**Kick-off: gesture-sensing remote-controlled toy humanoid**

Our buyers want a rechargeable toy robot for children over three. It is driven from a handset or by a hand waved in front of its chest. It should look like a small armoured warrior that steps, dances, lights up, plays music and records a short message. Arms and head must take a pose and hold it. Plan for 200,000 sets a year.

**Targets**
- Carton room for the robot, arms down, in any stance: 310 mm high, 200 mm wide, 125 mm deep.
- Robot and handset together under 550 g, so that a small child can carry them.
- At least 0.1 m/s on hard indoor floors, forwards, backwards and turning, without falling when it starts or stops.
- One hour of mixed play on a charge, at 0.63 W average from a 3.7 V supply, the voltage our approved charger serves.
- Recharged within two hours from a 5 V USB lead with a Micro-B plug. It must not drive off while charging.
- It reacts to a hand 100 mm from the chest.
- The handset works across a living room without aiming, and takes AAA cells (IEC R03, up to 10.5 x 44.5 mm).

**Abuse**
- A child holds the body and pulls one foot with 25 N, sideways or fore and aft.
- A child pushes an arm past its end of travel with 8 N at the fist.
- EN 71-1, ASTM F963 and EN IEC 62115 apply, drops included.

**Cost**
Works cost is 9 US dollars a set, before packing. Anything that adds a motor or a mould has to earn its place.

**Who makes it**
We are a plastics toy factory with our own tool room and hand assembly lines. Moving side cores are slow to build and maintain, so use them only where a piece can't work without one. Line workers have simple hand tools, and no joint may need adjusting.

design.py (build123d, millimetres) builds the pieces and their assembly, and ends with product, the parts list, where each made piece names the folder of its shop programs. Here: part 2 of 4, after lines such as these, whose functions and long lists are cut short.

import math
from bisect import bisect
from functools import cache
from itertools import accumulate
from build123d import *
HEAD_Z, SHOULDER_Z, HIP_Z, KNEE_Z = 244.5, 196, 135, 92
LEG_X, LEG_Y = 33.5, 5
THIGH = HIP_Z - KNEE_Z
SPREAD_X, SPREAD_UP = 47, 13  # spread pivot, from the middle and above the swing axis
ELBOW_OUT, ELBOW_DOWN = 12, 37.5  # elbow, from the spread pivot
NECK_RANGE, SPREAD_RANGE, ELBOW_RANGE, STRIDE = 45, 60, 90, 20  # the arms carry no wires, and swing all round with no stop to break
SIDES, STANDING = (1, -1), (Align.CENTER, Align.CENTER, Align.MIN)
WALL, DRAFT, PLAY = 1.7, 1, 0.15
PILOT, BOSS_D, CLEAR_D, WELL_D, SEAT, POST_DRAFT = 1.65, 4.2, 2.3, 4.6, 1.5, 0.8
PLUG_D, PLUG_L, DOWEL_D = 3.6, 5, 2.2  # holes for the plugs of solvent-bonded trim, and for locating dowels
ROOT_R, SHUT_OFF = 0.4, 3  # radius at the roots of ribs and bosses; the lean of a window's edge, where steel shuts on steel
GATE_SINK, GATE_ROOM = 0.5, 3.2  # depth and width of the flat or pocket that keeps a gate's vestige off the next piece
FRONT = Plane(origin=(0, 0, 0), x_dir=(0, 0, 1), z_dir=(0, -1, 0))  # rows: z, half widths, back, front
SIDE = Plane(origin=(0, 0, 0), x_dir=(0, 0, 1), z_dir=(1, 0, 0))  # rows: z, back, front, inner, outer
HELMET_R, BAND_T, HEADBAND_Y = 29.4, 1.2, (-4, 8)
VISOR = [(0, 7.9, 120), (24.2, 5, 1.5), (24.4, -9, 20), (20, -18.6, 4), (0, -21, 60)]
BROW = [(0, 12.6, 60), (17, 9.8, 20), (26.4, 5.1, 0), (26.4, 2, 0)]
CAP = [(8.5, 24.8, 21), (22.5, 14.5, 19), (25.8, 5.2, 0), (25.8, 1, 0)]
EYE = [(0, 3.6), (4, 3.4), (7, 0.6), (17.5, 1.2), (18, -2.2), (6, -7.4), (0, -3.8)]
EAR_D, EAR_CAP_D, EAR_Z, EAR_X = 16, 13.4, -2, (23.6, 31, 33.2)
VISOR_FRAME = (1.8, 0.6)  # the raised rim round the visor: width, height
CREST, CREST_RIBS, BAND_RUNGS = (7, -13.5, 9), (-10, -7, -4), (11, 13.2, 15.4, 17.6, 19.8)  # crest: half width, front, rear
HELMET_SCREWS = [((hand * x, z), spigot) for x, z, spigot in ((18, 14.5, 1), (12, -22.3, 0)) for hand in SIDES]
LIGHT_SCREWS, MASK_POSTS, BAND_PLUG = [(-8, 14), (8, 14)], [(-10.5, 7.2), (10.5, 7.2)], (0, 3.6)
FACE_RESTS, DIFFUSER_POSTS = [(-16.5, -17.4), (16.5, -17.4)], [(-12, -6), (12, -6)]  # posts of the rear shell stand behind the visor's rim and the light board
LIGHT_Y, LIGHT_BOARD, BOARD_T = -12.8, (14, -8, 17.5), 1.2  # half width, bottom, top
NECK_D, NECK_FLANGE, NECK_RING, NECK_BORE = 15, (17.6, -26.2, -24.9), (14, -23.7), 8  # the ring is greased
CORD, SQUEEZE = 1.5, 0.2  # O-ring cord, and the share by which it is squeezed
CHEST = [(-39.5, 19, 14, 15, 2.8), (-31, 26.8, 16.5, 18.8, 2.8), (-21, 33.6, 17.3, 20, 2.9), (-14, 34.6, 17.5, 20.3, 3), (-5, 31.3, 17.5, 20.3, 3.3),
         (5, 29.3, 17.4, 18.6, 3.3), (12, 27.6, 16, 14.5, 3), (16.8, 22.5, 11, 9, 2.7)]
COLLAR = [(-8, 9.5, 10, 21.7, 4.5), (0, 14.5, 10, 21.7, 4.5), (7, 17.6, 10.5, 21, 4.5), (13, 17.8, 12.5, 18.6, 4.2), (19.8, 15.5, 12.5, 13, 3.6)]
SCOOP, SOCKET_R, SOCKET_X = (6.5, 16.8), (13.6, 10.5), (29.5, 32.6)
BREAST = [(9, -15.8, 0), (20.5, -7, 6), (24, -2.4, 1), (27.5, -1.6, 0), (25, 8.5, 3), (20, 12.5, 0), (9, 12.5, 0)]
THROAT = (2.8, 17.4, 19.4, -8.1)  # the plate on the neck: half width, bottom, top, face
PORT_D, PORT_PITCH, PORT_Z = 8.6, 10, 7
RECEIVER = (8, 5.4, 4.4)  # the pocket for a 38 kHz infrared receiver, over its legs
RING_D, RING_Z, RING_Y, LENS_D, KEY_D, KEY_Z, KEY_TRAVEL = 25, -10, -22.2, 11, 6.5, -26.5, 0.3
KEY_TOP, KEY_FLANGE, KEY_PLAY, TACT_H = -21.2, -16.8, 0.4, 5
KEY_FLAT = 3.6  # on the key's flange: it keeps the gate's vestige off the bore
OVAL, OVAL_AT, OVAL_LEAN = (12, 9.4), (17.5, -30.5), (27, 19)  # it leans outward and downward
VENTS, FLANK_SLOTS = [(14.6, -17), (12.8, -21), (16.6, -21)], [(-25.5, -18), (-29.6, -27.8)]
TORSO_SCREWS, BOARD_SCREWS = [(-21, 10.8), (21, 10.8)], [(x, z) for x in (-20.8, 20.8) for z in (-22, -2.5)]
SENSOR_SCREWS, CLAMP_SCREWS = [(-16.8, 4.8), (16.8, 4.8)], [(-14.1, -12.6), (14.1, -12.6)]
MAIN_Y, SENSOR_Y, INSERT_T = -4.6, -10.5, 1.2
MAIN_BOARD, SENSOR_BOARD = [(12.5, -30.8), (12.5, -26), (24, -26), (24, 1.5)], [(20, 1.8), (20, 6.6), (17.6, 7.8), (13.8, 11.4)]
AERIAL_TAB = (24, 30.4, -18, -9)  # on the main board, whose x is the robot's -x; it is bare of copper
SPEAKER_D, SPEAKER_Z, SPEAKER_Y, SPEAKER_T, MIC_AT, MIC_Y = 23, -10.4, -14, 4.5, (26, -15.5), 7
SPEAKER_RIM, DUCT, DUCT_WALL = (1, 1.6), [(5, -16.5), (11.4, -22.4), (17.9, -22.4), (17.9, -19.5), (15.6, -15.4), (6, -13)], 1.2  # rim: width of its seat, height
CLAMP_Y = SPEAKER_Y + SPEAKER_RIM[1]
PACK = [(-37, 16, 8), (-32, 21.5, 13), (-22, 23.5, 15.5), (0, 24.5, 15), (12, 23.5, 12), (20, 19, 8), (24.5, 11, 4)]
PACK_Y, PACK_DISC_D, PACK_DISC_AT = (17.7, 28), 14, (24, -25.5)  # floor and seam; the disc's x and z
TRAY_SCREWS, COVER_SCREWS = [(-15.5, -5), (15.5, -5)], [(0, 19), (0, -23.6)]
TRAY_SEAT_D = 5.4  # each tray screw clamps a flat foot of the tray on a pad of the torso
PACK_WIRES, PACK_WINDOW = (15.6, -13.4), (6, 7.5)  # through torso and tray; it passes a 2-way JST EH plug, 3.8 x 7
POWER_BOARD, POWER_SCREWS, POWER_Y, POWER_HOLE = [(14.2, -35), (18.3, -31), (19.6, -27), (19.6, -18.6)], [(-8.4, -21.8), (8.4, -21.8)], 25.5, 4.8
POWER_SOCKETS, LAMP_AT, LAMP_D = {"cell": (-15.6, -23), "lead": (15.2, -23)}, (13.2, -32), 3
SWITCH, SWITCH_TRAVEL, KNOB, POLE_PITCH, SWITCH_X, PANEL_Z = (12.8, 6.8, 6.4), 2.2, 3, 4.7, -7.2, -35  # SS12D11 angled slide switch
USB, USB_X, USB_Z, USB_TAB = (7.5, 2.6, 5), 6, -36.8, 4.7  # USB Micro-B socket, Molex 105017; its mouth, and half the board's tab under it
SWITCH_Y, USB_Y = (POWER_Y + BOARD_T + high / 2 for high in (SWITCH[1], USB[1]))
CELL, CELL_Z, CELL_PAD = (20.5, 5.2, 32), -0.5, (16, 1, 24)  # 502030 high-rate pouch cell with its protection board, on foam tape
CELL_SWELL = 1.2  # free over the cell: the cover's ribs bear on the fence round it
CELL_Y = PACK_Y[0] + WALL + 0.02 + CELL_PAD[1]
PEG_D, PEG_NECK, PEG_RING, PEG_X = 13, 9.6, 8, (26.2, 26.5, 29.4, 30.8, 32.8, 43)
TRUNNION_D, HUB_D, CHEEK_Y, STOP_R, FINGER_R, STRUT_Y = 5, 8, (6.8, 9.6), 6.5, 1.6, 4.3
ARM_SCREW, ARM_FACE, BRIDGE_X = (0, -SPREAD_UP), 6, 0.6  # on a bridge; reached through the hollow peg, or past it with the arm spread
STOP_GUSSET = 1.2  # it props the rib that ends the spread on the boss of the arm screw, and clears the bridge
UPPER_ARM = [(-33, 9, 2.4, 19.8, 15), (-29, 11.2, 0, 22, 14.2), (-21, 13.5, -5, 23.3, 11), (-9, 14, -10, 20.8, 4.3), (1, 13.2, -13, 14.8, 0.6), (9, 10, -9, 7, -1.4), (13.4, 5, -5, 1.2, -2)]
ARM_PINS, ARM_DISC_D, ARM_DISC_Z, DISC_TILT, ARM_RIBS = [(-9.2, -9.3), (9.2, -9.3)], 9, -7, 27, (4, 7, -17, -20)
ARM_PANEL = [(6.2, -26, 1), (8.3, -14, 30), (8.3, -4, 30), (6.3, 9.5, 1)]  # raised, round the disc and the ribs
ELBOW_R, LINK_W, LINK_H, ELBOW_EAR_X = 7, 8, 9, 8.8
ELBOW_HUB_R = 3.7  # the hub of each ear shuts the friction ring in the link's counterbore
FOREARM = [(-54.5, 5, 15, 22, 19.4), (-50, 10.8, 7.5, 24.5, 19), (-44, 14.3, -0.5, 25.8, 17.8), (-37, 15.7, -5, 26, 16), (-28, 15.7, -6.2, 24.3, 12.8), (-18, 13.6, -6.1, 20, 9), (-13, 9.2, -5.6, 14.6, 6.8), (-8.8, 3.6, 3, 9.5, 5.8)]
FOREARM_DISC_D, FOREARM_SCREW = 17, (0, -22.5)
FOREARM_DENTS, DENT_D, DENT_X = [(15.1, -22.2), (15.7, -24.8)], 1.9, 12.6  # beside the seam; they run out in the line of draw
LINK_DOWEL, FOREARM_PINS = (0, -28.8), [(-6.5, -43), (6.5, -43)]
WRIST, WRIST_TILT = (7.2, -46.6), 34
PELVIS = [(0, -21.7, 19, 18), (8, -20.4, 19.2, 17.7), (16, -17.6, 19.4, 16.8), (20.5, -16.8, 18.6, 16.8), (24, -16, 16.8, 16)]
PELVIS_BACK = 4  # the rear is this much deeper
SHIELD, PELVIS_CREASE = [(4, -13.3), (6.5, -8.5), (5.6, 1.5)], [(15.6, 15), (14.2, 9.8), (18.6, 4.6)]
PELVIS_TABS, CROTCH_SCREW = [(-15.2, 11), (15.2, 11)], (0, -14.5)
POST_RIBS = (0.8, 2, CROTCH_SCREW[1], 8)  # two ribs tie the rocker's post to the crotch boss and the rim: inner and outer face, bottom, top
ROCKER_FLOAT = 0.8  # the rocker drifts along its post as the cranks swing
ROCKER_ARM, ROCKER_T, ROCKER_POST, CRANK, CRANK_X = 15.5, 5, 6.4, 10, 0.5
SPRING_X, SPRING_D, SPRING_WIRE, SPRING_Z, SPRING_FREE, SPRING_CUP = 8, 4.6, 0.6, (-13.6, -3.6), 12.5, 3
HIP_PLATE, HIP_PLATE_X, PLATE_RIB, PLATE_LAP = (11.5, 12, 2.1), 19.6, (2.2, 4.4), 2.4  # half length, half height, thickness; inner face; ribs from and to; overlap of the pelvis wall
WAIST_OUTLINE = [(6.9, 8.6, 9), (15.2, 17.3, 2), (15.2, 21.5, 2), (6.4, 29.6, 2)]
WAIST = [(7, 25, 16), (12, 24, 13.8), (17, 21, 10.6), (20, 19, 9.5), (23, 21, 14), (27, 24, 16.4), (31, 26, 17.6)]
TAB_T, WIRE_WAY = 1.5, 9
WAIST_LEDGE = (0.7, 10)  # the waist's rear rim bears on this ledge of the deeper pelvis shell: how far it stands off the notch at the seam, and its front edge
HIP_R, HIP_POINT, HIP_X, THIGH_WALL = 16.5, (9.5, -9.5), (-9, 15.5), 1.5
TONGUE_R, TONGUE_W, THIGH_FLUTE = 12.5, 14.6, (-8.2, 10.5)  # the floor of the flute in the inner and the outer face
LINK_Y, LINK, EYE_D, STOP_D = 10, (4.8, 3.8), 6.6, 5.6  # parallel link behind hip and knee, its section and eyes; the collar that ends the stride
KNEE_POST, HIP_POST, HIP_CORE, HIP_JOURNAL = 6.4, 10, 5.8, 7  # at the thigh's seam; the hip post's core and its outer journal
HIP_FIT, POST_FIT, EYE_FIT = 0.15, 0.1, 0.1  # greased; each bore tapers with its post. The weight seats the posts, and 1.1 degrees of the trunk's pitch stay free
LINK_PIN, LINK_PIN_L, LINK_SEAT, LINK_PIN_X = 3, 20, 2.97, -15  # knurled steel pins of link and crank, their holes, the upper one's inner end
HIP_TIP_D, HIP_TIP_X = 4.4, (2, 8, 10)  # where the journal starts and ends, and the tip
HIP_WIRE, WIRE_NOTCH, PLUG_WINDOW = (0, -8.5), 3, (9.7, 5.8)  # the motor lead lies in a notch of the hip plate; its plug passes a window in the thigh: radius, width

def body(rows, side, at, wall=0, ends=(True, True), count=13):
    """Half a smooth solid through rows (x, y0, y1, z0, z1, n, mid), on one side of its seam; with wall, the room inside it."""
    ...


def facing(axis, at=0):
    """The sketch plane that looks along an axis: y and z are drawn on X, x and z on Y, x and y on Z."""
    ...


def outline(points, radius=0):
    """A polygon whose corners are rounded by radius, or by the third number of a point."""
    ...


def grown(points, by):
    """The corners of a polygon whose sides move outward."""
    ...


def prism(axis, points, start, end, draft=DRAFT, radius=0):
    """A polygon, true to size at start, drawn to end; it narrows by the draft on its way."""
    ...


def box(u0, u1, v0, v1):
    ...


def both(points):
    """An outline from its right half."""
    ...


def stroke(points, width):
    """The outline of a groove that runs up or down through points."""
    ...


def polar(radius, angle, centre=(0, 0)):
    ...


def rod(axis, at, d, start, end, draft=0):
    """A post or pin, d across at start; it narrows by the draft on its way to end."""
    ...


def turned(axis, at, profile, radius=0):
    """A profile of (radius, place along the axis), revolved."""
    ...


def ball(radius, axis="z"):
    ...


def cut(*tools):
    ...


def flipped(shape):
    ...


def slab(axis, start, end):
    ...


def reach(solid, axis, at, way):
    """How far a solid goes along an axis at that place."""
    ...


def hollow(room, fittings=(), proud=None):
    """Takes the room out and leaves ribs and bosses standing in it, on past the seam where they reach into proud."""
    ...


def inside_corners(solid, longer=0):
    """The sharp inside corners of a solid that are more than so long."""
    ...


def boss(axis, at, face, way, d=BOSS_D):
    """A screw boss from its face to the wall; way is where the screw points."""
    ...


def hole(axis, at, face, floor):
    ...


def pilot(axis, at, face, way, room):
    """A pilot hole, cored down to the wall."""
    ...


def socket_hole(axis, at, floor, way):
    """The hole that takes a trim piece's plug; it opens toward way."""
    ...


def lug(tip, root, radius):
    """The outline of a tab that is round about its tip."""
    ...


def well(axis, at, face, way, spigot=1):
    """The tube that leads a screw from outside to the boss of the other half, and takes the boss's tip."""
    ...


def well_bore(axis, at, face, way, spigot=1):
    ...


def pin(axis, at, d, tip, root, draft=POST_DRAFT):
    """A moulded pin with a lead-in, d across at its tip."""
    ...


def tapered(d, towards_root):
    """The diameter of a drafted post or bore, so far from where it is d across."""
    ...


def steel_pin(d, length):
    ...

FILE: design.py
@cache
def make_leg_link():
    with BuildPart() as part:
        add([prism("x", box(-LINK[0] / 2, LINK[0] / 2, -THIGH, 0), 0, side * LINK[1] / 2) for side in SIDES])
        add([rod("x", (0, z), EYE_D, 0, side * half, DRAFT) for z, half in ((0, 3), (-THIGH, TONGUE_W / 2 - THIGH_WALL - 0.4)) for side in SIDES])
        cut(*[rod("x", (0, z), LINK_PIN + EYE_FIT, -8, 8) for z in (0, -THIGH)])
    return part.part


# Pelvis and waist
@cache
def make_hip_plate():
    """In the left thigh's frame; turned over, it serves the right one."""
    (long, high, thick), (step, shoulder, tip) = HIP_PLATE, HIP_TIP_X
    back, face, free = HIP_PLATE_X - LEG_X, HIP_X[0] - 0.2, high - PLATE_LAP - 0.6
    rib = [(back, -high + 2.2), (back - 2.2, -6.5), (back - 2.2, 6.5), (back, high - 2.2), (back + 1, free), (face - 0.2, free), (face - 0.2, -free), (back + 1, -free)]
    with BuildPart() as part:
        add(prism("x", [(long, -high, 8), (long, high, 8), (-long, high, 4), (-long, 5.6, 1), (-7, 5.6, 1), (-7, -5.6, 1), (-long, -5.6, 1), (-long, -high, 4)], back, back + thick))
        add([prism("y", rib, side * PLATE_RIB[0], side * PLATE_RIB[1], 0) for side in SIDES])
        add(rod("x", (0, 0), HIP_POST + 2.4, back + 1, face, DRAFT))
        add([pin("x", (0, 0), tapered(HIP_POST, -step), step, back + 1), pin("x", (0, 0), tapered(HIP_JOURNAL, step - shoulder), shoulder, step), pin("x", (0, 0), HIP_TIP_D, tip, shoulder)])
        add([rod("x", (LINK_Y, 0), STOP_D + 0.2, back, -3.3, POST_DRAFT), rod("x", (LINK_Y, 0), STOP_D + 0.2, back, LINK_PIN_X - 1.2, DRAFT)])
        add([prism("x", web, back + 1, face - 0.2) for web in (box(LINK_Y - 1.6, LINK_Y + 0.4, -6.5, 6.5), box(5, LINK_Y - 1, -1.1, 1.1))])
        cut(rod("x", (0, 0), tapered(HIP_CORE, 2.2 - back), back - 2.2, step - 2.4, POST_DRAFT), hole("x", (0, 0), tip, step - 3), rod("x", (LINK_Y, 0), LINK_SEAT, LINK_PIN_X, 0))
        cut(*[prism("x", lug((0, side * HIP_WIRE[1]), (0, -side * 14), WIRE_NOTCH / 2), back, face, 0) for side in SIDES])
    return part.part


def make_rocker():
    gap, top, half = LINK_PIN / 2 + 0.15, -SPRING_Z[1], ROCKER_T / 2
    jaw = [(13.4, gap + 0.6, 0.5), (ROCKER_ARM, gap - 0.1, 1.2), (ROCKER_ARM + 1.7, gap + 0.8, 0.8), (ROCKER_ARM + 1, gap + 3.1, 1), (12.5, gap + 4.3, 1), (10.9, top, 0)]
    beam = both(jaw[::-1] + [(x, -z, r) for x, z, r in jaw])
    with BuildPart() as part:
        add([solid for side in SIDES for solid in (prism("y", beam, 0, side * half), rod("y", (0, 0), ROCKER_POST + 4, 0, side * half, DRAFT))])
        add([prism("y", box(side * SPRING_X - 0.85, side * SPRING_X + 0.85, -top - 2.4, 0), -1.3, 1.3, 0, 0.5) for side in SIDES])
        cut(*[prism("y", box(hand * 5.4, hand * 11.3, 1.9 - top, top - 1.9), side * half, side, 2, 0.8) for hand in SIDES for side in SIDES])
        cut(rod("y", (0, 0), ROCKER_POST + 0.3, -half, half))
    return part.part


def make_centring_spring():
    with BuildPart() as part:
        Cylinder(SPRING_D / 2, SPRING_Z[1] - SPRING_Z[0], align=STANDING)
        Hole(SPRING_D / 2 - SPRING_WIRE)
    return part.part


ROCKER_Y = LEG_Y - CRANK - ROCKER_T / 2  # its front face


@cache
def pelvis_skin(side, wall=0):
    rows = [(x, low, top, -deep - PELVIS_BACK, deep, 2.3, 0) for x, low, top, deep in [(-r[0], *r[1:]) for r in PELVIS[:0:-1]] + PELVIS]
    return body(rows, side, Plane(origin=(0, 0, 0), x_dir=(1, 0, 0), z_dir=(0, -1, 0)), wall, count=15)


def waist_notch(side, lower=0, grow=PLAY):
    return prism("y", grown(both([(x, z - lower, r) for x, z, r in WAIST_OUTLINE]), grow), 0, -side * 25, SHUT_OFF)


def hip_window(side, hand, grow=0):
    end, high = LEG_Y - side * (LINK_Y + STOP_D / 2 + 0.4 + grow), HIP_PLATE[1] - PLATE_LAP + grow
    lean = abs(end - side * 3) / 2 * math.tan(math.radians(SHUT_OFF))
    return prism("x", [(side * 3, -high - lean, 0), (end, -high + lean, 6), (end, high - lean, 6), (side * 3, high + lean, 0)], hand * 21, hand * 26, 0)


def pelvis_half(side):
    """side 1 is the front."""
    room, way, (long, high, thick) = pelvis_skin(side, WALL), -side, HIP_PLATE
    inner, r, z = HIP_PLATE_X - 0.2, SPRING_D / 2 + 0.25, SPRING_Z[0]
    with BuildPart() as part:
        add(pelvis_skin(side))
        if side > 0:
            add(prism("y", both(SHIELD), -25, -5, 0, 1) & pelvis_skin(1).moved(Location((0, -0.5, 0))))
        rims = [prism("y", [(hand * x, z, r) for x, z, r in ((16.4, -14.5, 0), (17.4, 0, 30), (20.8, 14.5, 0), (21.4, 14.5, 0), (18, 0, 30), (17, -14.5, 0))], way * 4, way * 30, 0) for hand in SIDES]
        rims += [prism("y", stroke([(hand * x, z) for x, z in PELVIS_CREASE], 0.6), -4, -30, 0) for hand in SIDES if side > 0]
        cut(*[rim - pelvis_skin(side).moved(Location((0, side * 0.5, 0))) for rim in rims])
        rail = [(inner - 1.3, high - 2), (inner, high - 2), (inner, high + 0.2), (23.2, high + 0.2), (23.2, high + 1.5), (inner - 1.3, high + 1.5)]
        fittings = [prism("y", [(hand * x, up * z) for x, z in rail], 0, way * 25, -0.8) for hand in SIDES for up in SIDES]
        fittings += [prism("y", box(hand * (inner - 1), hand * 23.2, up * (4.7 + 1.5 * side), up * (5.9 + 1.5 * side)), LEG_Y + way * (long + 0.02), way * 25, -0.8) for hand in SIDES for up in SIDES]  # they clamp the hip plates
        if side > 0:
            fittings += [boss("y", at, -TAB_T, -1) for at in PELVIS_TABS] + [boss("y", CROTCH_SCREW, -TAB_T, -1), boss("y", (0, 0), ROCKER_Y + ROCKER_T + ROCKER_FLOAT, -1, ROCKER_POST)]
            fittings += [prism("y", box(-4.2, 4.2, -0.6, 0.6), ROCKER_Y - 0.2, -25, -0.8), *(prism("y", [(hand * x, z) for x, z in box(*POST_RIBS)], ROCKER_Y - 0.2, -25, -0.8) for hand in SIDES)]
            rim, mouth = z + SPRING_CUP, LEG_Y - CRANK + r
            cup = [(-r - 1.1, z - 1.3), (r + 1.1, z - 1.3), (r + 1.1, rim), (r, rim), (r, z - 0.05), (-r, z - 0.05), (-r, rim), (-r - 1.1, rim)]
            fittings += [prism("y", [(hand * SPRING_X + u, v) for u, v in cup], mouth, -25, -0.8) for hand in SIDES]
            fittings += [prism("y", box(hand * SPRING_X - 0.6, hand * SPRING_X + 0.6, z - 0.5, rim), LEG_Y - CRANK - r, -25, -0.8) for hand in SIDES]
            foot = SPRING_Z[1] - SPRING_FREE - 0.2  # a ramp squeezes each spring on its way in
            ramp = [(3, foot), (mouth, z - 0.1), (-22, z - 0.3), (-22, -24), (0, -24), (0, foot - 1.1), (3, foot - 1)]
            fittings += [prism("x", ramp, hand * SPRING_X - 1, hand * SPRING_X + 1, 0) & prism("y", box(hand * SPRING_X - 0.6, hand * SPRING_X + 0.6, -25, 0), 3, -25, -0.5) for hand in SIDES]
        else:
            fittings += [well("y", at, TAB_T, -1, 0) for at in PELVIS_TABS] + [well("y", CROTCH_SCREW, -TAB_T, -1)]
            fittings += [boss("y", (hand * SPRING_X, z + 1.7), LEG_Y - CRANK + r, 1, 2.4) for hand in SIDES]  # they close the springs' cups
            fittings += [prism("y", grown(both(WAIST_OUTLINE), PLAY + WAIST_LEDGE[0]), WAIST_LEDGE[1], 25, -POST_DRAFT)]
        hollow(room, fittings, slab("y", 0, side * 10))
        cut(waist_notch(side), hip_window(side, 1), hip_window(side, -1))
        if side > 0:
            cut(*[pilot("y", at, -TAB_T, -1, room) for at in PELVIS_TABS + [CROTCH_SCREW]], pilot("y", (0, 0), ROCKER_Y + ROCKER_T + ROCKER_FLOAT, -1, room))
        else:
            cut(*[well_bore("y", at, TAB_T, -1, 0) for at in PELVIS_TABS], well_bore("y", CROTCH_SCREW, -TAB_T, -1))
    return part.part


def make_pelvis_front():
    return pelvis_half(1)


def make_pelvis_rear():
    return pelvis_half(-1)


def waist_skin(wall=0):
    return body([(z, -w, w, -deep, deep, 2.4, 0) for z, w, deep in WAIST], 1, FRONT, wall) & prism("y", grown(both(WAIST_OUTLINE), -wall), 0, -20, SHUT_OFF)


@cache
def make_waist():
    """One half, with tabs for the screws of pelvis and torso."""
    with BuildPart() as part:
        add(waist_skin())
        for (x, z), root in ((PELVIS_TABS[1], (11.6, 14.4)), ((OVAL_AT[0], OVAL_AT[1] + SHOULDER_Z - HIP_Z), (9.8, 25.2))):
            for hand in SIDES:
                add(prism("y", lug((x * hand, z), (root[0] * hand, root[1]), 2.7), 0, -TAB_T, 0))
                cut(rod("y", (x * hand, z), CLEAR_D, 0, -TAB_T))
        cut(waist_skin(1.4), rod("z", (0, 0), WIRE_WAY, 0, 40))
    return part.part


# Torso
def ring_seat(axis, d, start, end, lip):
    """The bore that squeezes an O-ring of bore d between start and end, and closes in behind it as far as lip."""
    seat = d / 2 + CORD * (1 - SQUEEZE)
    return turned(axis, (0, 0), [(0, start), (seat, start), (seat, end), (d / 2 + 0.2, end), (d / 2 + 0.2, lip), (0, lip)])


def half_of(solid, side, wall=0):
    return solid & slab("y", side * bool(wall), -side * 60)


@cache
def chest_body(side, wall=0):
    return body([(z, -w, w, -back, front, n + 0.5 * (side < 0), 0) for z, w, back, front, n in CHEST], side, FRONT, wall, count=15)


@cache
def torso_skin(side, wall=0):
    with BuildPart() as skin:
        add(chest_body(side, wall))
        add(body([(z, -w, w, -back, front, n, 0) for z, w, back, front, n in COLLAR], side, FRONT, wall, count=8))
        socket = turned("x", (0, 0), [(0, 19), (SOCKET_R[0] - wall + 0.6, 19), (SOCKET_R[0] - wall, SOCKET_X[0] - wall / 2, 1.5), (SOCKET_R[1] - wall / 2, SOCKET_X[1] - 0.4 - wall, 1), (4, SOCKET_X[1] - wall), (0, SOCKET_X[1] - wall)])
        add([half_of(socket, side, wall), flipped(half_of(socket, side, wall))])
        cut(prism("y", grown(both([(*SCOOP, 7), (SCOOP[0] + 9, SCOOP[1] + 9, 0)]), wall), side * 1.5, -side * 30, -8))
    return skin.part


def neck(side):
    """The collar that the helmet turns on; its front half stands higher, as the stop."""
    (flange, below, above), (ring, ring_z) = NECK_FLANGE, NECK_RING
    top = ring_z + (5.2 if side > 0 else 1.7)
    profile = [(0, -36), (NECK_D / 2, -36), (NECK_D / 2, below), (flange / 2, below + 0.1), (flange / 2, above - 0.1), (ring / 2 + 0.05, above), (ring / 2 + 0.05, top), (0, top)]
    return half_of(turned("z", (0, 0), [(r, z + HEAD_Z - SHOULDER_Z) for r, z in profile]), side)


def neck_bore(grow=0):
    wide, narrow, step = NECK_D / 2 - 1.6 + grow, NECK_BORE / 2 + grow, HEAD_Z - SHOULDER_Z + NECK_FLANGE[1] + grow
    return turned("z", (0, 0), [(0, 10), (wide, 10), (wide, step - 0.4), (narrow, step - 0.2), (narrow, 35), (0, 35)])


def oval_seat(hand):
    """The plane that a chest oval lies on."""
    x, z = OVAL_AT
    out, down = (math.tan(math.radians(a)) for a in OVAL_LEAN)
    return Plane((hand * x, round(reach(chest_body(1), "y", OVAL_AT, -1), 1) - 0.3, z), x_dir=(1, hand * out, 0), z_dir=(hand * out, -1, -down))


def under(plane, depth=30, half=40):
    return prism("z", box(-half, half, -half, half), 0, -depth, 0).moved(plane.location)


def oval_rod(hand, grow, start, end):
    x, z = OVAL_AT
    shape = lambda y, more: facing("y", y) * Wire([Edge.make_ellipse(OVAL[0] * 0.46 + more, OVAL[1] * 0.48 + more).rotate(Axis.Z, -hand * 15).moved(Location((hand * x, z)))])
    return Solid.make_loft([shape(start, grow), shape(end, grow - abs(end - start) * 0.02)], ruled=True)


def flank_slots(side, grow=0):
    return [prism("y", grown(box(hand * 22, hand * 38, *slot), grow), 0, -side * (1.1 + grow), 2) for hand in SIDES for slot in FLANK_SLOTS]


def baffle(start, end, draft, walls=False):
    """The room before the speaker and its two ducts, with or without their walls."""
    ducts = [prism("y", grown([(hand * x, z, 0.8) for x, z in DUCT], DUCT_WALL * walls), start, end, draft) for hand in SIDES]
    return [rod("y", (0, SPEAKER_Z), SPEAKER_D + 2 * (DUCT_WALL if walls else -SPEAKER_RIM[0]), start, end, draft), *ducts]


def lead_window(start, end):
    """The way for the plug of the power lead."""
    (x, z), (wide, high) = PACK_WIRES, PACK_WINDOW
    return prism("y", box(x - wide / 2, x + wide / 2, z - high / 2, z + high / 2), start, end, -DRAFT, 0.8)


PORTS = [(k * PORT_PITCH, PORT_Z) for k in (-1, 0, 1)]
OVALS = [(-OVAL_AT[0], OVAL_AT[1]), OVAL_AT]


def torso_half(side):
    """side 1 is the front."""
    room, way, front = torso_skin(side, WALL), -side, side > 0
    _, lip, rib, _, _, _ = PEG_X
    with BuildPart() as part:
        add([torso_skin(side), neck(side)])
        if front:
            breast = prism("y", BREAST, -6, -24) & chest_body(1).moved(Location((0, -0.8, 0)))
            add([breast, flipped(breast), rod("y", (0, RING_Z), RING_D - 0.6, -16, RING_Y, DRAFT)])
            field = prism("y", grown([(x, z, 0.2) for x, z in VENTS], 1.5), -12, -24, 0) - chest_body(1).moved(Location((0, 0.3, 0)))
            cut(field, flipped(field))
            add([oval_rod(hand, 0.3, -10, -22) & under(oval_seat(hand)) for hand in SIDES])
            add(prism("y", box(-THROAT[0], THROAT[0], *THROAT[1:3]), -6, THROAT[3], radius=0.5))
        else:
            add([rod("y", at, TRAY_SEAT_D, PACK_Y[0], PACK_Y[0] - WALL, -DRAFT) for at in TRAY_SCREWS])
        fittings = [prism("y", box(hand * lip, hand * (rib - 0.25), -7, 7), 0, way * 20, -0.8) for hand in SIDES]
        if front:
            fittings += [well("y", at, -TAB_T, 1, 0) for at in OVALS] + [boss("y", at, -2, -1) for at in TORSO_SCREWS] + [boss("y", at, MAIN_Y, -1) for at in BOARD_SCREWS]
            fittings += [boss("y", at, face, -1, d) for at in SENSOR_SCREWS for face, d in ((SENSOR_Y, 3.4), (SENSOR_Y - INSERT_T, 4.8))]
            fittings += [boss("y", (0, KEY_Z), KEY_FLANGE - KEY_PLAY, -1, KEY_D + 3.2), boss("y", (0, RING_Z), RING_Y + 4.5, -1, RING_D - 7)]
            fittings += [Solid.fuse(*baffle(CLAMP_Y, -24, -POST_DRAFT, walls=True), *(boss("y", at, CLAMP_Y, -1) for at in CLAMP_SCREWS)).cut(*baffle(CLAMP_Y, -24, POST_DRAFT))]
        else:
            fittings += [well("y", at, TAB_T, -1, 0) for at in OVALS] + [well("y", at, -2, -1) for at in TORSO_SCREWS] + [boss("y", at, 11, 1) for at in TRAY_SCREWS]
            fittings += [boss("y", MIC_AT, MIC_Y - 2.7, 1, 8.4)]
        hollow(room, fittings, slab("y", 0, side * 10))
        seat = ring_seat("x", PEG_RING, rib + 0.3, rib - 1.9, lip - 0.4)
        cut(neck_bore(), seat, flipped(seat), *[rod("x", (0, 0), PEG_NECK + 0.3, hand * 30, hand * 34) for hand in SIDES])
        cut(waist_notch(side, SHOULDER_Z - HIP_Z), *[slot - chest_body(side, 0.7) for slot in flank_slots(side)])
        if front:
            cut(*[rod("y", at, PORT_D, -14, -24) for at in PORTS], *[rod("y", (hand * x, z), 1.8, -12, -24) for x, z in VENTS for hand in SIDES])
            cut(rod("y", (0, KEY_Z), KEY_D + 0.3, -16, -24, 0), rod("y", (0, KEY_Z), KEY_D + 2.3, KEY_FLANGE - KEY_PLAY, CLAMP_Y, -DRAFT))
            cut(rod("y", (0, SPEAKER_Z), SPEAKER_D + 0.2, SPEAKER_Y, CLAMP_Y, -DRAFT), prism("y", box(-4, 4, KEY_Z, SPEAKER_Z), SPEAKER_Y, CLAMP_Y, 0))
            cut(rod("y", (0, RING_Z), RING_D - 9, RING_Y, RING_Y + 3), rod("y", (0, RING_Z), LENS_D - 1, RING_Y, -15))
            cut(*[pilot("y", at, face, -1, room) for group, face in ((TORSO_SCREWS, -2), (BOARD_SCREWS, MAIN_Y), (CLAMP_SCREWS, CLAMP_Y)) for at in group])
            cut(*[well_bore("y", at, -TAB_T, 1, 0) for at in OVALS], *[hole("y", at, SENSOR_Y, SENSOR_Y - 5.4) for at in SENSOR_SCREWS])
        else:
            cut(*[well_bore("y", at, TAB_T, -1, 0) for at in OVALS], *[well_bore("y", at, -2, -1) for at in TORSO_SCREWS], *[hole("y", at, 18, 10) for at in TRAY_SCREWS])
            cut(lead_window(20, 12), rod("y", MIC_AT, 6.25, MIC_Y - 2.7, MIC_Y), rod("y", MIC_AT, 4, MIC_Y, 9.5), rod("y", MIC_AT, 2.6, 9, 20, -DRAFT))
    return part.part


def make_torso_front():
    return torso_half(1)


def make_torso_rear():
    return torso_half(-1)


def make_chest_ring():
    """Its axis is z; the plug under it holds the lens down."""
    r, plug = RING_D / 2, (RING_D - 9) / 2 - PLAY
    with BuildPart() as part:
        add(turned("z", (0, 0), [(r, 0), (r - 0.05, 0.9), (9, 2.7, 1), (8.2, 2.7), (7.9, 2), (7, 2), (6.7, 1.4), (LENS_D / 2 + 0.1, 1.4), (LENS_D / 2 + 0.1, -0.5),
                                 (plug - 1.2, -0.5), (plug - 1.2, -2.9), (plug - 0.3, -2.9), (plug, -2.5), (plug, 0)]))
    return part.part


def make_lens():
    r = LENS_D / 2
    with BuildPart() as part:
        add(turned("z", (0, 0), [(r + 0.85, -3), (r + 0.85, -0.55), (r, -0.55), (r - 0.05, 2.2), (2.6, 4, 7), (0, 4), (0, 2.5), (2, 2.5, 4), (r - 1.4, 1.2), (r - 1.2, -3)]))
        cut(slab("x", r + 0.85 - GATE_SINK, LENS_D))
    return part.part


def make_power_key():
    with BuildPart() as part:
        add(turned("y", (0, 0), [(0, KEY_TOP), (KEY_D / 2 - 0.1, KEY_TOP + 0.3, 0.7), (KEY_D / 2, KEY_FLANGE), (KEY_D / 2 + 0.9, KEY_FLANGE), (KEY_D / 2 + 0.9, KEY_FLANGE + 1),
                                 (2.1, KEY_FLANGE + 1), (2, KEY_TOP + 1.5), (0, KEY_TOP + 1.5)]))
        add(prism("y", box(-2.2, 2.2, -0.7, 0.7), KEY_TOP + 1, MAIN_Y - TACT_H))
        cut(slab("z", KEY_FLAT, KEY_D))
    return part.part


def chest_oval(hand):
    seat, at = oval_seat(hand), (hand * OVAL_AT[0], OVAL_AT[1])
    lifted = lambda height: under(seat.offset(height))
    with BuildPart() as part:
        add([oval_rod(hand, 0, -10, -24) & lifted(1.1), oval_rod(hand, -1.7, -10, -24) & lifted(1.7)])
        cut(lifted(0))
        add(boss("y", at, -TAB_T - SEAT, -1) & lifted(0.3))  # the belly screw runs on into it
        cut(hole("y", at, -TAB_T - SEAT, -13))
    return part.part


def make_left_oval():
    return chest_oval(1)


def make_right_oval():
    return chest_oval(-1)


def port_top(at):
    return round(reach(torso_skin(1), "y", at, -1), 1) - 0.5


def receiver_pocket(grow=0):
    wide, high, deep = RECEIVER
    return prism("y", box(-wide / 2 - 1.8 * grow, wide / 2 + 1.8 * grow, PORT_Z - high / 2 - grow, PORT_Z + high / 2 + grow), SENSOR_Y, SENSOR_Y - deep - grow, 0.8, 0.3)

def make_port_insert():
    with BuildPart() as part:
        add(prism("y", both(SENSOR_BOARD), SENSOR_Y, SENSOR_Y - INSERT_T, 0, 0.5))
        add(receiver_pocket(1.2))
        for at in PORTS:
            top, eye = port_top(at), 1.7 if at[0] else 2.4
            add(turned("y", at, [(0, SENSOR_Y), (PORT_D / 2 - 0.08, SENSOR_Y), (PORT_D / 2 - 0.25, top, 0.5), (0, top)]))
            cut(turned("y", at, [(0, SENSOR_Y), (3.1, SENSOR_Y), (2.95, top + 2.6), (eye, top + 2.2), (eye, top + 1.3), (2.6, top + 1), (2.9, top), (0, top)]))
        cut(receiver_pocket())
        cut(*[rod("y", at, 3.65, SENSOR_Y, SENSOR_Y - 2) for at in SENSOR_SCREWS], rod("y", (0, SPEAKER_Z), SPEAKER_D + 2 * DUCT_WALL + 0.6, SENSOR_Y, SENSOR_Y - 2))
    return part.part


def make_speaker():
    with BuildPart() as part:
        add(turned("y", (0, 0), [(0, 0.6), (SPEAKER_D / 2 - 2, 0.6), (SPEAKER_D / 2 - 2, 0), (SPEAKER_D / 2, 0), (SPEAKER_D / 2, SPEAKER_RIM[1]), (SPEAKER_D / 2 - 1.5, SPEAKER_RIM[1]),
                                 (6, 2.8), (6, SPEAKER_T), (0, SPEAKER_T)]))
    return part.part


def make_speaker_clamp():
    """A ring on the speaker's rim, with a lid for each duct."""
    with BuildPart() as part:
        add([*baffle(CLAMP_Y, CLAMP_Y + SEAT, 0, walls=True), *(prism("y", lug(at, (at[0] / 2, at[1]), 2.8), CLAMP_Y, CLAMP_Y + SEAT, 0) for at in CLAMP_SCREWS)])
        holes = [((0, SPEAKER_Z), SPEAKER_D - 2 * SPEAKER_RIM[0])] + [(at, CLEAR_D) for at in CLAMP_SCREWS] + [(at, BOSS_D + 0.6) for at in BOARD_SCREWS]
        cut(*[rod("y", at, d, CLAMP_Y, CLAMP_Y + SEAT) for at, d in holes])
    return part.part


def board(points, holes):
    """A bare board on z = 0; its y is the robot's z, or the handset's y."""
    with BuildPart() as part:
        add(prism("z", points, 0, BOARD_T, 0))
        cut(*[rod("z", at, 2.2, 0, BOARD_T) for at in holes])
    return part.part


LIGHT_OUTLINE, SENSOR_OUTLINE = box(-LIGHT_BOARD[0], *LIGHT_BOARD), both(SENSOR_BOARD)
MAIN_OUTLINE = MAIN_BOARD[:3] + box(*AERIAL_TAB) + both(MAIN_BOARD)[3:]
POWER_OUTLINE = both(POWER_BOARD) + [(-USB_X + u, z) for u, z in ((-USB_TAB, POWER_BOARD[0][1]), (-USB_TAB, USB_Z + 0.6), (USB_TAB, USB_Z + 0.6), (USB_TAB, POWER_BOARD[0][1]))]


def make_main_board():
    return board(MAIN_OUTLINE, BOARD_SCREWS)


def make_sensor_board():
    return board(SENSOR_OUTLINE, SENSOR_SCREWS)


def make_light_board():
    return board(LIGHT_OUTLINE, LIGHT_SCREWS + MASK_POSTS)


def make_power_board():
    with BuildPart() as part:
        add(board(POWER_OUTLINE, POWER_SCREWS))
        cut(rod("z", COVER_SCREWS[1], POWER_HOLE, 0, BOARD_T))
    return part.part


def make_tact_switch():
    with BuildPart() as part:
        Box(6, 6, 3.5, align=STANDING)
        cut(rod("z", (0, 0), 3.6, 2 - KEY_TRAVEL, 4))
    return part.part


def make_tact_stem():
    with BuildPart() as part:
        add(rod("z", (0, 0), 3.5, 2, TACT_H))
    return part.part


def make_microphone():
    return steel_pin(6, 2.7)


def o_ring(d):
    with BuildPart() as part:
        Torus((d + CORD) / 2, CORD / 2)
    return part.part


# Backpack
@cache
def pack_skin(side, wall=0):
    """side 1 is the tray, -1 the cover."""
    floor, seam = PACK_Y
    with BuildPart() as skin:
        add(body([(z, -w, w, -seam - high, -floor, 5 if side > 0 else 2.8, -seam) for z, w, high in PACK], side, FRONT, wall, count=15))
        x, z = PACK_DISC_AT
        pad = turned("x", (seam, z), [(0, 15), (PACK_DISC_D / 2 + 1.4 - wall, 15), (PACK_DISC_D / 2 + 1 - wall, x - 0.15 - wall, 0.8), (1, x - wall), (0, x - wall)]) & slab("y", seam + side * bool(wall), seam - side * 20)
        add([pad, flipped(pad)])
    return skin.part


def pack_openings(side, grow=0):
    """The notches in the seam for slider, charging socket and trim discs."""
    seam = PACK_Y[1]
    notches = [(USB_X, USB_TAB + PLAY, seam - POWER_Y)] if side > 0 else \
        [(USB_X, USB[0] / 2 + 0.3, POWER_Y + BOARD_T + USB[1] + 0.3 - seam), (SWITCH_X, (KNOB + SWITCH_TRAVEL) / 2 + 0.4, SWITCH_Y + KNOB / 2 + 0.3 - seam)]
    return ([prism("y", box(x - half - grow, x + half + grow, PANEL_Z - 4, PANEL_Z + 1), seam - side * (deep + grow), seam, -SHUT_OFF) for x, half, deep in notches]
            + [rod("x", (seam, PACK_DISC_AT[1]), 5.3 + 2 * grow, hand * 20, hand * 26) for hand in SIDES])


def pack_half(side):
    room, (floor, seam), tray = pack_skin(side, WALL), PACK_Y, side > 0
    wide, thick, long = CELL
    fence = CELL_Y + thick + CELL_SWELL
    if tray:
        ends = room.faces().sort_by(Axis.Z)
        room = room.fillet(WALL / 2, [end.edges().sort_by(Axis.Y)[0] for end in (ends[0], ends[-1])])
    with BuildPart() as part:
        add(pack_skin(side))
        fittings = [(boss if tray else well)("y", at, seam, -1) for at in COVER_SCREWS]
        if tray:
            fittings += [prism("y", box(hand * (wide / 2 + 0.3), hand * (wide / 2 + 1.5), CELL_Z - long / 2 + 2, CELL_Z + long / 2 - 2), fence, floor, -0.8) for hand in SIDES]
            fittings += [prism("y", box(-6, 6, CELL_Z + up * (long / 2 + 0.3), CELL_Z + up * (long / 2 + 1.5)), POWER_Y - 1, floor, -0.8) for up in SIDES]
            fittings += [boss("y", at, floor + 2.2, -1, TRAY_SEAT_D) for at in TRAY_SCREWS] + [boss("y", at, POWER_Y, -1) for at in POWER_SCREWS]
            fittings += [prism("y", box(SWITCH_X - 0.6, SWITCH_X + 0.6, PANEL_Z - 2, PANEL_Z + 4), POWER_Y, floor, -0.8)]  # under the switch
        else:
            fittings += [prism("y", box(-wide / 2 - 1.5, wide / 2 + 1.5, CELL_Z + z - 0.6, CELL_Z + z + 0.6), fence + 0.05, 50, -0.6) for z in (-10, 0, 10)]
        hollow(room, fittings, slab("y", seam, seam + side * 10))
        roots = inside_corners(part.part).filter_by_position(Axis.X, -wide / 2 - 2, wide / 2 + 2)
        fillet(roots.filter_by_position(Axis.Y, floor, floor + WALL + 0.5) if tray else roots.filter_by_position(Axis.Z, PANEL_Z, CELL_Z + long / 2 - 2), ROOT_R)
        cut(*pack_openings(side))
        if tray:
            add([rod("y", at, TRAY_SEAT_D, floor, floor + WALL, -DRAFT) for at in TRAY_SCREWS])
            cut(*[pilot("y", at, face, -1, room) for places, face in ((COVER_SCREWS, seam), (POWER_SCREWS, POWER_Y)) for at in places])
            cut(*[rod("y", at, CLEAR_D, floor - 1, floor + 3) for at in TRAY_SCREWS], lead_window(floor - 1, floor + 4))
        else:
            cut(*[well_bore("y", at, seam, -1) for at in COVER_SCREWS], rod("y", LAMP_AT, LAMP_D, 45, seam + 3, -DRAFT))
    return part.part


def make_backpack_tray():
    return pack_half(1)


def make_backpack_cover():
    return pack_half(-1)


def make_backpack_disc():
    r = PACK_DISC_D / 2
    with BuildPart() as part:
        add(turned("z", (0, 0), [(r, 0.05), (r - 0.05, 1.1, 0.5), (r / 2, 2.2, 6), (0, 2.2), (0, 0.3), (1.2, 0.3), (1.3, -WALL - 1.4), (4, -WALL - 1.4), (4, -WALL - 0.2), (2.5, -WALL - 0.2), (2.5, 0.05)]))
    return part.part


def make_cell():
    with BuildPart() as part:
        Box(*CELL)
        fillet(part.edges().filter_by(Axis.Z), 1.2)
    return part.part


def make_cell_pad():
    with BuildPart() as part:
        Box(*CELL_PAD, align=(Align.CENTER, Align.MIN, Align.CENTER))
    return part.part


def make_charge_socket():
    with BuildPart() as part:
        Box(*USB, align=STANDING)
        Box(6.9, 1.85, 3.5, align=STANDING, mode=Mode.SUBTRACT)  # takes a USB Micro-B plug
    return part.part


def make_slide_switch():
    with BuildPart() as part:
        Box(*SWITCH, align=STANDING)
        Box(6.1 + SWITCH_TRAVEL, 4.1, 1.55, align=STANDING, mode=Mode.SUBTRACT)
    return part.part


def make_switch_slider():
    with BuildPart() as part:
        add([prism("z", box(-KNOB / 2, KNOB / 2, -KNOB / 2, KNOB / 2), -4.5, 0, 0), prism("z", box(-3, 3, -2, 2), 0, 1.5, 0)])
    return part.part


# Head
def dome(radius, points, side=1, draft=DRAFT, start=-4):
    """What a front outline covers of a ball."""
    return ball(radius, "y") & prism("y", both(points), start, -33, draft)


def visor_window(grow=0):
    return prism("y", grown(both(VISOR), grow), -3, -33)


def helmet_half(side):
    """side 1 is the front."""
    room, way, front, (ring, ring_z) = half_of(ball(HELMET_R - WALL, "y"), side, WALL), -side, side > 0, NECK_RING
    with BuildPart() as part:
        add(half_of(ball(HELMET_R, "y"), side))
        if front:
            add([dome(HELMET_R + 0.45, CAP), dome(HELMET_R + 1, BROW)])
            add(ball(HELMET_R + VISOR_FRAME[1], "y") & prism("y", grown(both(VISOR), VISOR_FRAME[0]), -4, -33))
        fittings = [prism("y", box(-13, 13, NECK_FLANGE[2] + 0.35, ring_z + 1.7), 0, way * 25, -0.8)]
        if front:
            fittings += [boss("y", at, -spigot, -1) for at, spigot in HELMET_SCREWS] + [boss("y", at, LIGHT_Y, -1) for at in LIGHT_SCREWS]
        else:
            tip = NECK_BORE / 2 / math.sqrt(2) + 0.1
            fittings += [well("y", at, -spigot, -1, spigot) for at, spigot in HELMET_SCREWS] + [prism("y", box(-3.4, 3.4, HELMET_R - 3.3, 31), 0, 12, -0.8)]
            fittings += [prism("y", box(hand * (EAR_X[0] - 1.9), hand * (EAR_X[0] - 0.25), EAR_Z - 6, EAR_Z + 6), SKIRT_Y + 0.05, 25, -0.6) for hand in SIDES]  # they back ear cap and visor
            fittings += [rod("y", at, 2.8, y + 0.05, 30, -POST_DRAFT) for places, y in ((FACE_RESTS, SKIRT_Y), (DIFFUSER_POSTS, LIGHT_Y + BOARD_T)) for at in places]
            stop = prism("y", box(-5.6, 5.6, ring_z + 1, ring_z + 5.4), 0, 25, -0.8) - prism("y", box(-2.7, 2.7, ring_z, ring_z + 4), 0, 25, 0.8)
            fittings += [stop & prism("z", both([(tip, tip + 0.05), (7, 7.05), (7, 30)]), -30, 0, 0)]
        hollow(room, fittings, slab("y", 0, side * 12))
        cut(rod("z", (0, 0), NECK_D + 0.3, -31, NECK_FLANGE[1]), rod("z", (0, 0), NECK_FLANGE[0] + 0.5, NECK_FLANGE[1] - 0.1, NECK_FLANGE[2] + 0.1), ring_seat("z", ring, NECK_FLANGE[2], ring_z + 0.9, ring_z + 2))
        cut(*[rod("x", (0, EAR_Z), EAR_D + 0.3, hand * 24, hand * 32) for hand in SIDES])
        if front:
            cut(visor_window(), *[pilot("y", at, -spigot, -1, room) for at, spigot in HELMET_SCREWS], *[pilot("y", at, LIGHT_Y, -1, room) for at in LIGHT_SCREWS])
        else:
            cut(rod("z", BAND_PLUG, PLUG_D, HELMET_R - 3.6, 31, -0.6), *[well_bore("y", at, -spigot, -1, spigot) for at, spigot in HELMET_SCREWS])
    return part.part


def make_helmet_front():
    return helmet_half(1)


def make_helmet_rear():
    return helmet_half(-1)


VISOR_R = HELMET_R - 0.4, HELMET_R - WALL - 0.1, HELMET_R - WALL - 1.3  # face, flange, back
MASK_R = VISOR_R[2] - 0.1, VISOR_R[2] - 1.3
DIFFUSER_R, SKIRT_Y = MASK_R[1] - 1.3, -9.5


def face_room(radius, inside):
    """A ball, as far as it lies behind the visor, so much inside its rim; it is open at the top."""
    return ball(radius, "y") & prism("y", grown(both([(VISOR[1][0], 18, 0), *VISOR[2:]]), -inside), -3, -33)


def make_visor():
    with BuildPart() as part:
        add(ball(VISOR_R[0], "y") & visor_window(-PLAY) & slab("y", SKIRT_Y, -40))
        add([dome(VISOR_R[1], [(15, 9.6, 0), (15, 3, 0)], start=-12), dome(VISOR_R[1], [(6, -15, 0), (6, -21.8, 0)], start=SKIRT_Y)])
        cut(face_room(VISOR_R[2], 1.4))
    return part.part


def make_eye_mask():
    with BuildPart() as part:
        add(face_room(MASK_R[0], 1.6) & prism("y", box(-30, 30, -30, 10), SKIRT_Y, -33))
        hollow(face_room(MASK_R[1], 2.8), [boss("y", at, LIGHT_Y, -1, 3.2) for at in MASK_POSTS])
        add([pin("y", at, 1.95, LIGHT_Y + 2, LIGHT_Y) for at in MASK_POSTS])
        cut(prism("y", both(EYE), -15, -28, 0))
    return part.part


def make_diffuser():
    with BuildPart() as part:
        add(ball(MASK_R[0] - 0.1, "y") & prism("y", grown(both(EYE), -PLAY), -10, -28, 0))
        add(dome(MASK_R[1] - 0.1, [(19.4, 5.2, 2), (19.4, -9, 2)], start=-10))
        hollow(ball(DIFFUSER_R, "y"), [boss("y", at, LIGHT_Y, -1, 2) for at in DIFFUSER_POSTS])
    return part.part


def make_headband():
    half, front, rear = CREST
    inner, outer = HELMET_R + 0.08, HELMET_R + 0.08 + BAND_T
    with BuildPart() as part:
        add(ball(outer, "y") & prism("z", box(-33, 33, *HEADBAND_Y), 3, 33))
        add(ball(outer + 1, "y") & prism("z", box(-half, half, front, rear), 22, 33, radius=1.5))
        cut(*[prism("z", box(-half + 1.3, half - 1.3, y - 0.5, y + 0.5), 24, 33, 0) - ball(outer + 0.55, "y") for y in CREST_RIBS])
        cut(*[prism("z", box(hand * x - 0.5, hand * x + 0.5, 0, 4), 18, 33, 0) - ball(outer - 0.25, "y") for x in BAND_RUNGS for hand in SIDES])
        cut(ball(inner, "y"), rod("x", (0, EAR_Z), EAR_D + 0.3, -35, 35))
        cut(rod("z", (0, 0), GATE_ROOM, inner + GATE_SINK, inner - 1, -DRAFT))  # over the helmet's gates
        add(pin("z", BAND_PLUG, PLUG_D - PLAY, HELMET_R - 3.6, inner + 0.5, 0.6))
    return part.part


def make_ear_cap():
    back, shoulder, face = EAR_X
    r, cap = EAR_D / 2, EAR_CAP_D / 2
    with BuildPart() as part:
        add(turned("z", (0, 0), [(r + 1.3, back), (r + 1.3, back + 1.3), (r, back + 1.3), (r - 0.1, shoulder, 0.8), (cap + 0.1, shoulder), (cap, face, 0.5), (cap - 1, face), (cap - 1.2, face - 0.3), (0, face + 0.2),
                                 (0, face - 1.5), (cap - 1.4, face - 1.7), (cap - 1.3, shoulder - 1.5), (r - 1.55, shoulder - 1.5), (r - 1.4, back)]))
        cut(slab("x", r + 1.3 - GATE_SINK, EAR_D))
    return part.part


# Arms
@cache
def make_shoulder_peg():
    """About the swing axis, for the left arm; turned round, it serves the right one."""
    end, _, flange, inside, outside, tip = PEG_X
    pivot, ring = (SPREAD_X, SPREAD_UP), PEG_RING / 2 + 0.05
    finger = lug(polar(STOP_R, SPREAD_RANGE / 2, pivot), pivot, FINGER_R)  # it ends the spread
    with BuildPart() as part:
        add(turned("x", (0, 0), [(0, end), (ring - 0.1, end), (ring, end + 0.3), (ring, flange), (PEG_D / 2, flange + 0.1), (PEG_D / 2, inside - 0.2), (PEG_NECK / 2, inside - 0.1), (PEG_NECK / 2, outside - 0.1),
                                 (PEG_D / 2, outside), (PEG_D / 2, tip - 0.1), (0, tip)]))
        for side in SIDES:
            add(prism("y", [(tip - 7, 4.4), (tip - 0.4, 4.4), (SPREAD_X + 2.2, SPREAD_UP - 2), (SPREAD_X - 2.2, SPREAD_UP + 2.2)], 0, side * STRUT_Y))
            add([prism("y", finger, 0, side * (CHEEK_Y[0] - 0.8)), rod("y", pivot, HUB_D, 0, side * (CHEEK_Y[0] - 0.2), DRAFT), pin("y", pivot, TRUNNION_D, side * CHEEK_Y[1], side * 6)])
        cut(*[rod("y", pivot, 2.6, side * 10, side * 0.7, 0.8) for side in SIDES])
        cut(rod("x", (0, 0), 5.6, end, outside + 2.5, DRAFT), rod("x", (0, 0), 9.4, tip, outside + 2, DRAFT))
    return part.part


def arm_rows(table):
    return [(z, -deep, deep, inner, outer, 2.8, seam) for z, deep, inner, outer, seam in table]


@cache
def upper_arm_skin(side, wall=0):
    return body(arm_rows(UPPER_ARM), side, SIDE, wall, count=15)


DISC_FACE = Plane((0, 0, 0), x_dir=(0, 1, 0), z_dir=(math.cos(math.radians(DISC_TILT)), 0, math.sin(math.radians(DISC_TILT))))


def disc_seat(skin, z, lift):
    """The tilted plane that a trim disc lies on."""
    return Plane((round(reach(skin, "x", (0, z), 1) + lift, 1), 0, z), x_dir=DISC_FACE.x_dir, z_dir=DISC_FACE.z_dir)


def shoulder_slot():
    r = PEG_D / 2 + 0.3
    return prism("x", [(-r, -SPREAD_UP - r, r - 0.5), (r, -SPREAD_UP - r, r - 0.5), (r, 8.2, r - 1.5), (-r, 8.2, r - 1.5)], -2, -16, 0.8)


def bridge_notch(grow=0):
    """Lets the mould reach the back of the bridge through the slot."""
    return prism("x", grown(box(-7, 7, ARM_SCREW[1] - 1.1, ARM_SCREW[1] + 1.1), grow), BRIDGE_X + grow, -16, -SHUT_OFF)


ELBOW = (0, -ELBOW_DOWN)


def upper_arm_half(side):
    """side 1 is the black outer shell."""
    skin, outer = upper_arm_skin(side), side > 0
    room = upper_arm_skin(side, WALL) - rod("x", ELBOW, 2 * ELBOW_R + 3.2 + 0.5 * (not outer), ELBOW_OUT + side * 14, ELBOW_OUT - side * 14, DRAFT)
    root, face = ELBOW_OUT + side * (LINK_W / 2 + PLAY), ELBOW_OUT + side * ELBOW_EAR_X
    near, far = CHEEK_Y
    with BuildPart() as part:
        add(skin)
        if outer:
            seat = disc_seat(skin, ARM_DISC_Z, 0.6)
            add(rod("x", (0, ARM_DISC_Z), ARM_DISC_D + 4, 13, 26, DRAFT) & under(seat))
            add(prism("x", both(ARM_PANEL), 0, 26, 0) & skin.moved(Location((0.35, 0, 0))))
            add([prism("x", box(-5.5, 5.5, z - 0.6, z + 0.6), 5, 26, 0, 0.3) & skin.moved(Location((0.85, 0, 0))) for z in ARM_RIBS])
        fittings = [prism("x", box(y * (near + 0.25), y * far, -5.2, 5.2), 0, side * 15, -0.8) for y in SIDES]
        fittings += [boss("x", at, 4, side, 4.4) for at in ARM_PINS]
        if outer:
            height = STOP_R * math.sin(math.radians(SPREAD_RANGE / 2)) + FINGER_R + 0.05
            fittings += [prism("x", box(-near - 1, near + 1, up * height, up * (height + 1.8)), 4, 20, -0.8) for up in SIDES] + [boss("x", (0, ARM_DISC_Z - 0.8), seat.origin.X - PLUG_L - 1.2, 1, 6)]
            gusset = prism("x", box(-STOP_GUSSET / 2, STOP_GUSSET / 2, ARM_SCREW[1], -height - 1), 4, 20, -POST_DRAFT)
            fittings += [boss("x", ARM_SCREW, ARM_FACE, 1), gusset - rod("x", ARM_SCREW, WELL_D + 3, ARM_FACE + 0.3, 0, -DRAFT)]
        else:
            fittings += [rod("x", ARM_SCREW, WELL_D + 2.4, ARM_FACE, BRIDGE_X, -POST_DRAFT), prism("x", box(-15, 15, ARM_SCREW[1] - 0.7, ARM_SCREW[1] + 0.7), ARM_FACE, -15, -0.8)]  # a bridge over the slot
        hollow(room, fittings, prism("x", both([(4, -17), (4, -13.5), (11.5, -13.5), (11.5, -6.5), (10, -5.8), (10, 5.6)]), -3, 8, 0))
        cut(rod("x", ELBOW, 2 * ELBOW_R, root, root - side * 12, -SHUT_OFF))
        add(turned("x", ELBOW, [(0, root), (ELBOW_R, root), (ELBOW_R - 0.1, face - side * 0.8, 1.2), (4.8, face - side * 0.8), (4.5, face), (0, face)]))
        cut(turned("x", ELBOW, [(ELBOW_HUB_R, root), (ELBOW_R - 1.5, root), (ELBOW_R - 1.6, face - side * 2.2), (ELBOW_HUB_R + 0.1, face - side * 2.2)]))
        cut(*[ring_seat("y", TRUNNION_D, y * (near - 0.5), y * (near + 1.8), y * (far + 0.3)) for y in SIDES])
        if outer:
            add([pin("x", ELBOW, TRUNNION_D, ELBOW_OUT - LINK_W / 2 - PLAY, root + 0.5)] + [pin("x", at, DOWEL_D - PLAY, 1, 4.5, 0) for at in ARM_PINS])
            cut(hole("x", ELBOW, ELBOW_OUT - LINK_W / 2 - PLAY, face - 1.8), socket_hole("x", (0, ARM_DISC_Z), seat.origin.X - PLUG_L, 1), hole("x", ARM_SCREW, ARM_FACE, ARM_FACE + 9))
        else:
            cut(shoulder_slot(), bridge_notch(), well_bore("x", ARM_SCREW, ARM_FACE, 1, 0), well_bore("x", ELBOW, root, 1, 0), *[rod("x", at, DOWEL_D, 4, 0.6) for at in ARM_PINS])
    return part.part


@cache
def make_upper_arm_outer():
    return upper_arm_half(1)


@cache
def make_upper_arm_inner():
    return upper_arm_half(-1)


def tilted_disc(profile, plug, length):
    """A trim disc on a sloping face, with its plug along x."""
    with BuildPart() as part:
        add(turned("z", (0, 0), profile).moved(DISC_FACE.location))
        add(pin("x", (0, 0), plug - PLAY, 0.4 - length, 3, 0.8) & under(DISC_FACE.offset(0.3)))
        cut(rod("x", (0, 0), plug - 2, 0.4 - length, -0.6, DRAFT))
    return part.part


def make_shoulder_disc():
    r = ARM_DISC_D / 2
    return tilted_disc([(0, 0), (r, 0), (r - 0.65, 1.1), (1.5, 1.5, 5), (0, 1.5)], PLUG_D, PLUG_L)


def make_forearm_disc():
    r = FOREARM_DISC_D / 2
    return tilted_disc([(0, 0), (r, 0), (r - 0.8, 1.4), (r - 2.3, 1.4), (r - 2.8, 2.2), (r - 4.3, 2.2), (r - 4.8, 2.9), (0, 3)], WELL_D + 0.36, PLUG_L)


@cache
def make_elbow_link():
    half, side_y = LINK_W / 2, LINK_H / 2
    shape = [(-side_y, LINK_DOWEL[1] - 3, 2), (side_y, LINK_DOWEL[1] - 3, 2), (side_y, -2, 0), (7.6, 1.5, 1), (7.6, side_y, 0.5), (0, side_y, 0), (-side_y, 0, 0)]
    with BuildPart() as part:
        add([solid for side in SIDES for solid in (prism("x", shape, 0, side * half), rod("x", (0, 0), 2 * ELBOW_R - 1, 0, side * half, DRAFT))])
        cut(*[prism("x", box(-side_y + 1.4, side_y - 1.4, -18.6, -6.6), side * half, side * 0.8, 2, 0.5) for side in SIDES])
        cut(*[rod("x", at, d, side * half, 0, DRAFT) for at, d in (((0, 0), TRUNNION_D + 0.55), (FOREARM_SCREW, BOSS_D + 0.5), (LINK_DOWEL, 2.7)) for side in SIDES])
        cut(rod("x", (0, 0), TRUNNION_D + 0.2 + 2 * CORD * (1 - SQUEEZE), half, half - 1.9))
    return part.part


WRIST_AT = Pos(WRIST[0], 0, WRIST[1]) * Rot(0, WRIST_TILT, 0)


@cache
def forearm_skin(side, wall=0):
    skin = body(arm_rows(FOREARM), side, SIDE, wall, count=15)
    return skin if side > 0 else skin - under(Plane(WRIST_AT).offset(wall))


def link_slot(grow=0):
    y = LINK_H / 2 + PLAY + grow
    return prism("x", box(-y, y, -19.9 - grow, 0), -LINK_W / 2 - 0.05 - grow, 8, -SHUT_OFF)


def forearm_half(side):
    """side 1 is the outer shell."""
    skin, room, outer, half = forearm_skin(side), forearm_skin(side, WALL), side > 0, LINK_W / 2
    with BuildPart() as part:
        add(skin)
        if outer:
            seat = disc_seat(skin, FOREARM_SCREW[1], 0.1)
            add(rod("x", FOREARM_SCREW, FOREARM_DISC_D - 1.5, 15, 28, DRAFT) & under(seat))
            cut(prism("x", box(-17, 17, -26.9, -26.3), 14, 28, 0) - skin.moved(Location((-0.35, 0, 0))) - rod("x", FOREARM_SCREW, FOREARM_DISC_D, 0, 30))
            cut(*[rod("x", (hand * y, z), DENT_D, DENT_X, 26, -DRAFT) for y, z in FOREARM_DENTS for hand in SIDES])
            hollow(room, [well("x", FOREARM_SCREW, half, -1, 0), *(boss("x", at, 19.6, 1, 4.8) for at in FOREARM_PINS)], prism("x", box(-5, 5, -28, -17), 0, 13, 0))
            cut(well_bore("x", FOREARM_SCREW, half, -1, 0), *[rod("x", at, DOWEL_D, 19.6, 22.6) for at in FOREARM_PINS])
        else:
            hollow(room, [boss("x", FOREARM_SCREW, half, -1), boss("x", FOREARM_SCREW, -half, -1, 7), pin("x", LINK_DOWEL, 2.2, 2, -8), *(boss("x", at, 19.5, -1, 3.4) for at in FOREARM_PINS)],
                   prism("x", box(-9, 9, -46, -40), 15, 20, 0))
            add([pin("x", at, DOWEL_D - PLAY, 22.3, 19, 0) for at in FOREARM_PINS])
            cut(link_slot(), pilot("x", FOREARM_SCREW, half, -1, room))
            y, z = CLEAR_D / 2, WRIST[1] + WALL / 2 * math.cos(math.radians(WRIST_TILT))
            cut(prism("x", box(-y, y, z - 1.4, z + 1.4), WRIST[0] - 4, WRIST[0] + 5, 0, 0.8))
    return part.part


@cache
def make_forearm_outer():
    return forearm_half(1)


@cache
def make_forearm_inner():
    return forearm_half(-1)


def layers(rows):
    """A faceted solid through bevelled rectangles: z, x0, x1, y0, y1, bevel."""
    bevel = lambda x0, x1, y0, y1, c: [(x0, y0 + c), (x0 + c, y0), (x1 - c, y0), (x1, y0 + c), (x1, y1 - c), (x1 - c, y1), (x0 + c, y1), (x0, y1 - c)]
    return Solid.make_loft([facing("z", z) * outline(bevel(*sizes)) for z, *sizes in rows], ruled=True)
